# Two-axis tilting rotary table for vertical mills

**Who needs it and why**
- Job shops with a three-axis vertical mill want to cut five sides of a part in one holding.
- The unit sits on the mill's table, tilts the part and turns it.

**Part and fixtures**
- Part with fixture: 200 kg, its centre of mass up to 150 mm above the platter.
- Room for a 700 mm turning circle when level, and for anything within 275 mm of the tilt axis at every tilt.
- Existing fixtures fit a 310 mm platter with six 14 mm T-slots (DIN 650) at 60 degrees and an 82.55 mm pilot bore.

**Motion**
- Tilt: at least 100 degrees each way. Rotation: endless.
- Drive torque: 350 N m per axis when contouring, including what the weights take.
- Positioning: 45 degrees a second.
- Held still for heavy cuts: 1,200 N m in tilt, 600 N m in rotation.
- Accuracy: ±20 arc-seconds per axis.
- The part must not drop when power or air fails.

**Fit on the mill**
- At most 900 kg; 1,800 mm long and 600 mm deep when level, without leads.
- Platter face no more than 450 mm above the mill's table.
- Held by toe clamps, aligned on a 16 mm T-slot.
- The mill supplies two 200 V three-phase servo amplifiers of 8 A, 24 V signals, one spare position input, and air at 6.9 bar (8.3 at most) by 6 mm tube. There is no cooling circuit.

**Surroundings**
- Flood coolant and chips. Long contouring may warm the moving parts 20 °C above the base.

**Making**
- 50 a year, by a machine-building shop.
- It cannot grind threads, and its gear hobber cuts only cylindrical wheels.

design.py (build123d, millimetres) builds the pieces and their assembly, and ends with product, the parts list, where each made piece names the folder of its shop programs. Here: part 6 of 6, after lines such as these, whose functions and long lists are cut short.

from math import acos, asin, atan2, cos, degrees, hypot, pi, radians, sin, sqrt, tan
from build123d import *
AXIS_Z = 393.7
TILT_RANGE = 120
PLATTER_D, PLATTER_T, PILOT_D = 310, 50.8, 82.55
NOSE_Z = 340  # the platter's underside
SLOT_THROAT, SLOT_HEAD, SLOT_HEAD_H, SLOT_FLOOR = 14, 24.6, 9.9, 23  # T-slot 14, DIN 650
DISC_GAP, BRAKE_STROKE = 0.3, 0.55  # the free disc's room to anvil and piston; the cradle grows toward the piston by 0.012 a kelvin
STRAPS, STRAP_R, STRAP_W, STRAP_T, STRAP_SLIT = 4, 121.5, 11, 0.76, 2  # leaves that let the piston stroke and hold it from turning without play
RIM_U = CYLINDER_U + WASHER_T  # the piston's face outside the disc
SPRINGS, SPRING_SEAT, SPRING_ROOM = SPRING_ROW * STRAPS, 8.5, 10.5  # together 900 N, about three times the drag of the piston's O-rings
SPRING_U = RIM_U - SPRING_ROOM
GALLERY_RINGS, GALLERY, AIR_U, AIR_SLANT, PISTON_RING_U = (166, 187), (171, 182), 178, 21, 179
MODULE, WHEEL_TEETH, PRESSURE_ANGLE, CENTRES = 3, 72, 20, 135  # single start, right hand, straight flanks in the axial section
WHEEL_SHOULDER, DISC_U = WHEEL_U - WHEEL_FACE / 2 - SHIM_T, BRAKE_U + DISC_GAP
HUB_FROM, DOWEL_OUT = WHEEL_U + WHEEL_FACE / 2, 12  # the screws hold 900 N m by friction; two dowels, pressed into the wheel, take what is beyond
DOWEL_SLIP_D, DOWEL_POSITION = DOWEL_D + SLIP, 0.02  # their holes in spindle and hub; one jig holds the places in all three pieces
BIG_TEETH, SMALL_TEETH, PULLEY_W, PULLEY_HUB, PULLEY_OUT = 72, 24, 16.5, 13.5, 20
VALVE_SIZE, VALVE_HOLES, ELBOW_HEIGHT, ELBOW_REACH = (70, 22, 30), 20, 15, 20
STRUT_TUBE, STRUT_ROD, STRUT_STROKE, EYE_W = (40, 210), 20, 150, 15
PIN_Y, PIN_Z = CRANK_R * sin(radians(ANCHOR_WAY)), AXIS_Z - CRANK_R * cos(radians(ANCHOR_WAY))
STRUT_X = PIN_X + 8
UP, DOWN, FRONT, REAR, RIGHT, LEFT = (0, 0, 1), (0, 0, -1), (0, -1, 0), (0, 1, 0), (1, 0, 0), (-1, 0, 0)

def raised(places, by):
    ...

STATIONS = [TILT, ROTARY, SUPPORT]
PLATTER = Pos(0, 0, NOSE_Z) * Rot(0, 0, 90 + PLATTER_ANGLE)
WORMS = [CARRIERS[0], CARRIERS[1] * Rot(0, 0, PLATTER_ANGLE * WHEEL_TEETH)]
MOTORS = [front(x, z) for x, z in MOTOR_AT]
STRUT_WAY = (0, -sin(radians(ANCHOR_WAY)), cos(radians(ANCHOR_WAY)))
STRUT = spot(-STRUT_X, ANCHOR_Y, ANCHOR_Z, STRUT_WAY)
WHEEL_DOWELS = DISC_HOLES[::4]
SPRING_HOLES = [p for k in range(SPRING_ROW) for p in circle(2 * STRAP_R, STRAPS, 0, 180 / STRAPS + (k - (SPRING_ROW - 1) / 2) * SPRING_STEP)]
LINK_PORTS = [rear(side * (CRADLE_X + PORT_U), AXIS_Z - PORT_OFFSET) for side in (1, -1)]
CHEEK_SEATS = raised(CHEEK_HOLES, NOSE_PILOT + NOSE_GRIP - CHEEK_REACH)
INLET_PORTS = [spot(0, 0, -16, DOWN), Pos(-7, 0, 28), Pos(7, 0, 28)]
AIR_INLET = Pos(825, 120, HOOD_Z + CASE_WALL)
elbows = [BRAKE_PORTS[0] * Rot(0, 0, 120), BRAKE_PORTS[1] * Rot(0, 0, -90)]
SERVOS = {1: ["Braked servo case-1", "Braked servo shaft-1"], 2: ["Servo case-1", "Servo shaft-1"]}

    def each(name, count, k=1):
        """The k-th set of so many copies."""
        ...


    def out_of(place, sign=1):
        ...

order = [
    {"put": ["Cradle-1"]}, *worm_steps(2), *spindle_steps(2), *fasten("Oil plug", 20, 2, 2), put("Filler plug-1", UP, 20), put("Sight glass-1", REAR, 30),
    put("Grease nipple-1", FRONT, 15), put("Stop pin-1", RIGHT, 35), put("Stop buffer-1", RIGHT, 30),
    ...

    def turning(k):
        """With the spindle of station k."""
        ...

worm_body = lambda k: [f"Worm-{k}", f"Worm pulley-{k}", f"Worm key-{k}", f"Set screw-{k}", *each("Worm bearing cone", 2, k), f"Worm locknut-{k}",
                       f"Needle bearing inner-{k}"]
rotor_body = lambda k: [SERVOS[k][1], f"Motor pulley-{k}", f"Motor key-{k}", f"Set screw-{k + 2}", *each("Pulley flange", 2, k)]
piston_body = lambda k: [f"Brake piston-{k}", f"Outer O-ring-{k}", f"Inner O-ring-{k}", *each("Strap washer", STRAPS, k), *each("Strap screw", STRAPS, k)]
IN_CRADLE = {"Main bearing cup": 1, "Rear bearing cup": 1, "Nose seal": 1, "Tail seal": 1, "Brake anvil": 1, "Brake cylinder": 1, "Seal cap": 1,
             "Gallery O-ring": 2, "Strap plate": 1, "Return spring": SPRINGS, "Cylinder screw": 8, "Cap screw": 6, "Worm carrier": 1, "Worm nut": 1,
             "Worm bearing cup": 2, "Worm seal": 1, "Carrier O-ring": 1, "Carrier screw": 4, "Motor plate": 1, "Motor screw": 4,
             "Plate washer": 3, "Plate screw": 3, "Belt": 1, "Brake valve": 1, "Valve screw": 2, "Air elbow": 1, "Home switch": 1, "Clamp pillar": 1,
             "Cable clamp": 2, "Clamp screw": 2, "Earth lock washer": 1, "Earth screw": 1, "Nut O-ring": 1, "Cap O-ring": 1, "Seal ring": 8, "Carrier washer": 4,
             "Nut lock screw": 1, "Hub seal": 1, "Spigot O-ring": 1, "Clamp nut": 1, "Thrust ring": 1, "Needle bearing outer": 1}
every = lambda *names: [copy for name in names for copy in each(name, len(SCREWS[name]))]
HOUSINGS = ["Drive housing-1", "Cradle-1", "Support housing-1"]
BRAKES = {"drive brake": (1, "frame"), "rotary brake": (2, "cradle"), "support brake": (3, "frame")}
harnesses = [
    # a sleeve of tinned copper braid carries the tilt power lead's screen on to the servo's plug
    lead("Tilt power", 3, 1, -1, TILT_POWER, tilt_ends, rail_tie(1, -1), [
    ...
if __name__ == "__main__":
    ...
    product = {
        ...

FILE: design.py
        "bodies": {
            "frame": ["Base-1"],
            "cradle": ["Cradle-1", *turning(1), *turning(3), *(copy for name, count in IN_CRADLE.items() for copy in each(name, count, 2)),
                       "Skirt ring-1", "Skirt O-ring-1", "Platter seal-1", "Belt cover-1", "Cover gasket-1", "Rear plate-1", "Rear gasket-1", "Sight glass-1",
                       "Servo case-1", "Grease ring-1", "Grease nipple-1", "Stop pin-1", "Stop buffer-1", *each("Oil plug", 2, 2), *each("Seat ring", len(CHEEK_SEATS)),
                       "Switch nut-5", "Filler plug-1", "Breather-2", "Cable guide-1", "Wire clip-1", "Tie mount-1", "Home cam-1", "Scale hub-1",
                       "Switch washer-1", "Set screw-5", "Balance crank-1", "Pivot screw-1", *each("Hose clip", 3), *each("Eye bolt", 2), *each("Blanking screw", 2),
                       *each("Clamp pillar", 2, 2), *every("Clip screw", "Skirt screw", "Cam screw", "Guide screw", "Crank screw", "Cover top screw", "Cover screw",
                                                           "Rear plate screw")],
            "platter": ["Platter-1", *turning(2), "Home dog-1", "Bore sleeve-1", "Sleeve O-ring-1", *every("Sleeve screw")],
            "tilt worm": worm_body(1), "tilt rotor": rotor_body(1), "rotary worm": worm_body(2), "rotary rotor": rotor_body(2),
            **{f"{name} piston": piston_body(k) for name, (k, _) in BRAKES.items()},
            "spring tube": ["Gas spring tube-1"], "spring rod": ["Gas spring rod-1"],
        },
        # locknuts, set screws and the screws in turning parts go in with thread-locker; pipe threads and the hoods' seams get sealant
        "joins": [
            ["Motor hood end-1", "Motor hood-1", "weld"], ["Balance floor-1", "Balance hood-1", "weld"], ["Balance side-1", "Balance hood-1", "weld"],  # TIG
            *([f"{name}-{k}", seat, "press"] for k, housing in enumerate(HOUSINGS, 1)
              for name, seat in (("Nose seal", housing), ("Hub seal", f"Brake anvil-{k}"), ("Tail seal", f"Seal cap-{k}"))),
            *([f"{name}-{k}", seat, "press"] for k, housing in enumerate(HOUSINGS[:2], 1)
              for name, seat in (("Main bearing cup", housing), ("Main bearing cone", f"Spindle-{k}"), ("Rear bearing cup", f"Brake cylinder-{k}"))),
            ["Support bearing outer-1", "Support housing-1", "press"], ["Support bearing inner-1", "Support spindle-1", "press"],
            ["Tail bearing outer-1", "Brake cylinder-3", "press"],
            ["V-ring-1", "Drive housing-1", "press"], ["V-ring-2", "Support housing-1", "press"],
            ["Bore circlip-1", "Support housing-1", "snap"], ["Shaft circlip-1", "Support spindle-1", "snap"],
            ["Stop pin-1", "Cradle-1", "press"], ["Stop buffer-1", "Stop pin-1", "press"], *([seal, "Motor case-1", "glue"] for seal in each("Hood seal", 2)),
            *([cone, f"Worm-{k}", "press"] for k in (1, 2) for cone in each("Worm bearing cone", 2, k)),
            *([flange, f"Motor pulley-{k}", "press"] for k in (1, 2) for flange in each("Pulley flange", 2, k)),
            *([f"{name}-{k}", f"{seat}-{k}", "press"] for k in (1, 2)
              for name, seat in (("Worm seal", "Worm nut"), ("Needle bearing inner", "Worm"), ("Needle bearing outer", "Worm carrier"))),
            # a diamond pin goes in with its lands square to the line from its round dowel
            *([pin, "Base-1", "press"] for pin in ("Foot dowel-1", "Diamond foot pin-1", "Pull dowel-1", "Diamond pull pin-1")),
            *([dowel, f"Worm wheel-{k}", "press"] for k in (1, 2) for dowel in each("Wheel dowel", 2, k)),
            # each union's nut drives a cutting ring into the pipe, and can be undone
            ["Brake pipe-1", "Pipe elbow-1", "crimp"], ["Brake pipe-1", "Exhaust valve-1", "crimp"], ["Exhaust valve-1", "Pipe elbow-2", "crimp"],
            *([bush, f"Cable box-{k}", "press"] for k in (1, 2) for bush in each("Cable bush", 2, k)), ["Scale bush-1", "Scale box-1", "press"],
            *([grommet, "Case plate-1", "snap"] for grommet in each("Grommet", 2)), ["Scale grommet-1", "Balance hood-1", "snap"],
            ["Platter seal-1", "Skirt ring-1", "press"], ["Home dog-1", "Worm wheel-2", "press"],
        ],
        "joints": [
            {"name": "tilt", "type": "hinge", "on": "frame", "moves": "cradle", "at": [0, 0, AXIS_Z], "axis": RIGHT, "range": [-TILT_RANGE, TILT_RANGE]},
            {"name": "rotary", "type": "hinge", "on": "cradle", "moves": "platter", "at": [0, 0, NOSE_Z], "axis": UP},
            *({"name": f"{axis} {part}", "type": "hinge", "on": on, "moves": f"{axis} {part}", "at": places[k].position, "axis": FRONT}
              for k, (axis, on) in enumerate((("tilt", "frame"), ("rotary", "cradle"))) for part, places in (("worm", WORMS), ("rotor", MOTORS))),
            *({"name": name, "type": "slide", "on": on, "moves": f"{name} piston", "at": (STATIONS[k - 1] * Pos(0, 0, PISTON_RING_U)).position,
               "axis": out_of(STATIONS[k - 1], -1), "range": [0, BRAKE_STROKE]} for name, (k, on) in BRAKES.items()),
            {"name": "spring swing", "type": "hinge", "on": "frame", "moves": "spring rod", "at": STRUT.position, "axis": RIGHT, "range": [-12, 12]},
            {"name": "spring stroke", "type": "slide", "on": "spring rod", "moves": "spring tube", "at": STRUT.position, "axis": STRUT_WAY,
             "range": [-2, STRUT_STROKE - 2]},
        ],
        "loops": [{"between": ["spring tube", "cradle"], "at": [-STRUT_X, PIN_Y, PIN_Z], "axis": RIGHT}],
        # a piston goes on by the disc's gap, and dishes the disc against the anvil
        "stops": [{"joint": name, "at": stroke, "between": [f"Brake piston-{k}", f"{other}-{k}"]} for name, (k, _) in BRAKES.items()
                  for stroke, other in ((0, "Brake cylinder"), (BRAKE_STROKE, "Brake disc"))],
        "springs": [{"copy": spring, "from": [on, (STATIONS[k - 1] * hole * Pos(0, 0, SPRING_U)).position],
                     "to": [f"{name} piston", (STATIONS[k - 1] * hole * Pos(0, 0, RIM_U)).position]}
                    for name, (k, on) in BRAKES.items() for spring, hole in zip(each("Return spring", SPRINGS, k), SPRING_HOLES)],
        "bends": [[f"Strap plate-{k}", washer] for k, _ in BRAKES.values() for washer in each("Strap washer", STRAPS, k)],
        "couples": [couple for k, axis in ((1, "tilt"), (2, "rotary")) for couple in (
            {"follows": f"{axis} worm", "drive": axis, "ratio": WHEEL_TEETH, "between": [f"Worm-{k}", f"Worm wheel-{k}"]},
            {"follows": f"{axis} rotor", "drive": f"{axis} worm", "ratio": BIG_TEETH / SMALL_TEETH, "between": [f"Motor pulley-{k}", f"Worm pulley-{k}"],
             "belt": f"Belt-{k}"})],
        "drives": [
            # 5.4 N m (peak 13.8) x 3 x 72 x 0.35 for worm, belt and seals; 50 degrees a second are 1,800 rpm
            # the air brakes hold the axes in the cut; when power or air fails, the tilt servo's own brake keeps the cradle from falling
            *({"joint": axis, "by": SERVOS[k], "rated": 407, "peak": 1040, "speed": 50, "brake": k == 1} for k, axis in ((1, "tilt"), (2, "rotary"))),
            *({"joint": name, "by": [f"Brake cylinder-{k}", f"Brake piston-{k}"], "rated": 22800, "peak": 27700, "speed": 5, "brake": False}
              for name, (k, _) in BRAKES.items()),
        ],
        "tools": [{"on": "Platter-1", "at": [0, 0, NOSE_Z + PLATTER_T], "payload_kg": 227}],
        # the baths of the worm sets and of the tilt drive's main bearing; the other spindle bearings are packed with grease
        "fills": [{"in": housing, "of": "mineral oil", "litres": litres} for housing, litres in (("Drive housing-1", 1.1), ("Cradle-1", 1.3))],
        "beside": [*each("Axis plug", 4), "Scale plug-1"],
        "tolerances": {name: {"features": [{"at": hole.position, "position": DOWEL_POSITION} for hole in raised(WHEEL_DOWELS, z)]}
                       for name, z in (("Spindle", WHEEL_SHOULDER - DOWEL_OUT / 2), ("Worm wheel", 0), ("Brake hub", DOWEL_OUT / 2))},
        "harnesses": harnesses,
        "order": order,
        "show": [{"move": {"tilt": 60, "rotary": 60}, "seconds": 1.2}, {"move": {"tilt": 90, "rotary": 115}, "seconds": 1.1},
                 *({"move": dict.fromkeys(BRAKES, stroke), "seconds": 0.2} for stroke in (BRAKE_STROKE, 0)),
                 {"move": {"tilt": -40, "rotary": 40}, "seconds": 2.6}, {"move": {"tilt": 0, "rotary": 0}, "seconds": 0.9}],
        "spec": {
            "grams": 780000,
            "size": [None, 545, 575],  # 1,636 long without the leads
            "volts": 200, "watts": 1700,
            "work": [{"drive": "tilt rotor", "by": "motor", "out": "tilt", "travel": 2 * TILT_RANGE, "newtons": 407000, "rated": 5400}],
            "mates": [["Platter-1", "T-slot 14", (PLATTER * Pos(-110, 0, PLATTER_T - SLOT_FLOOR + SLOT_HEAD_H)).position, PLATTER.x_axis.direction],
                      ["Air inlet-1", "push-in 6", (AIR_INLET * INLET_PORTS[0]).position, DOWN]],
            "flows": [{"of": "air", "bar": 6.9, "bore": 3, "in": (elbows[0] * Pos(0, 3 - ELBOW_REACH, ELBOW_HEIGHT)).position, "out": LINK_PORTS[1].position}],
            "loads": [{"on": "Platter-1", "newtons": 2230}, {"joint": "tilt", "newton_metres": 407}, {"joint": "rotary", "newton_metres": 407}],
        },
    }
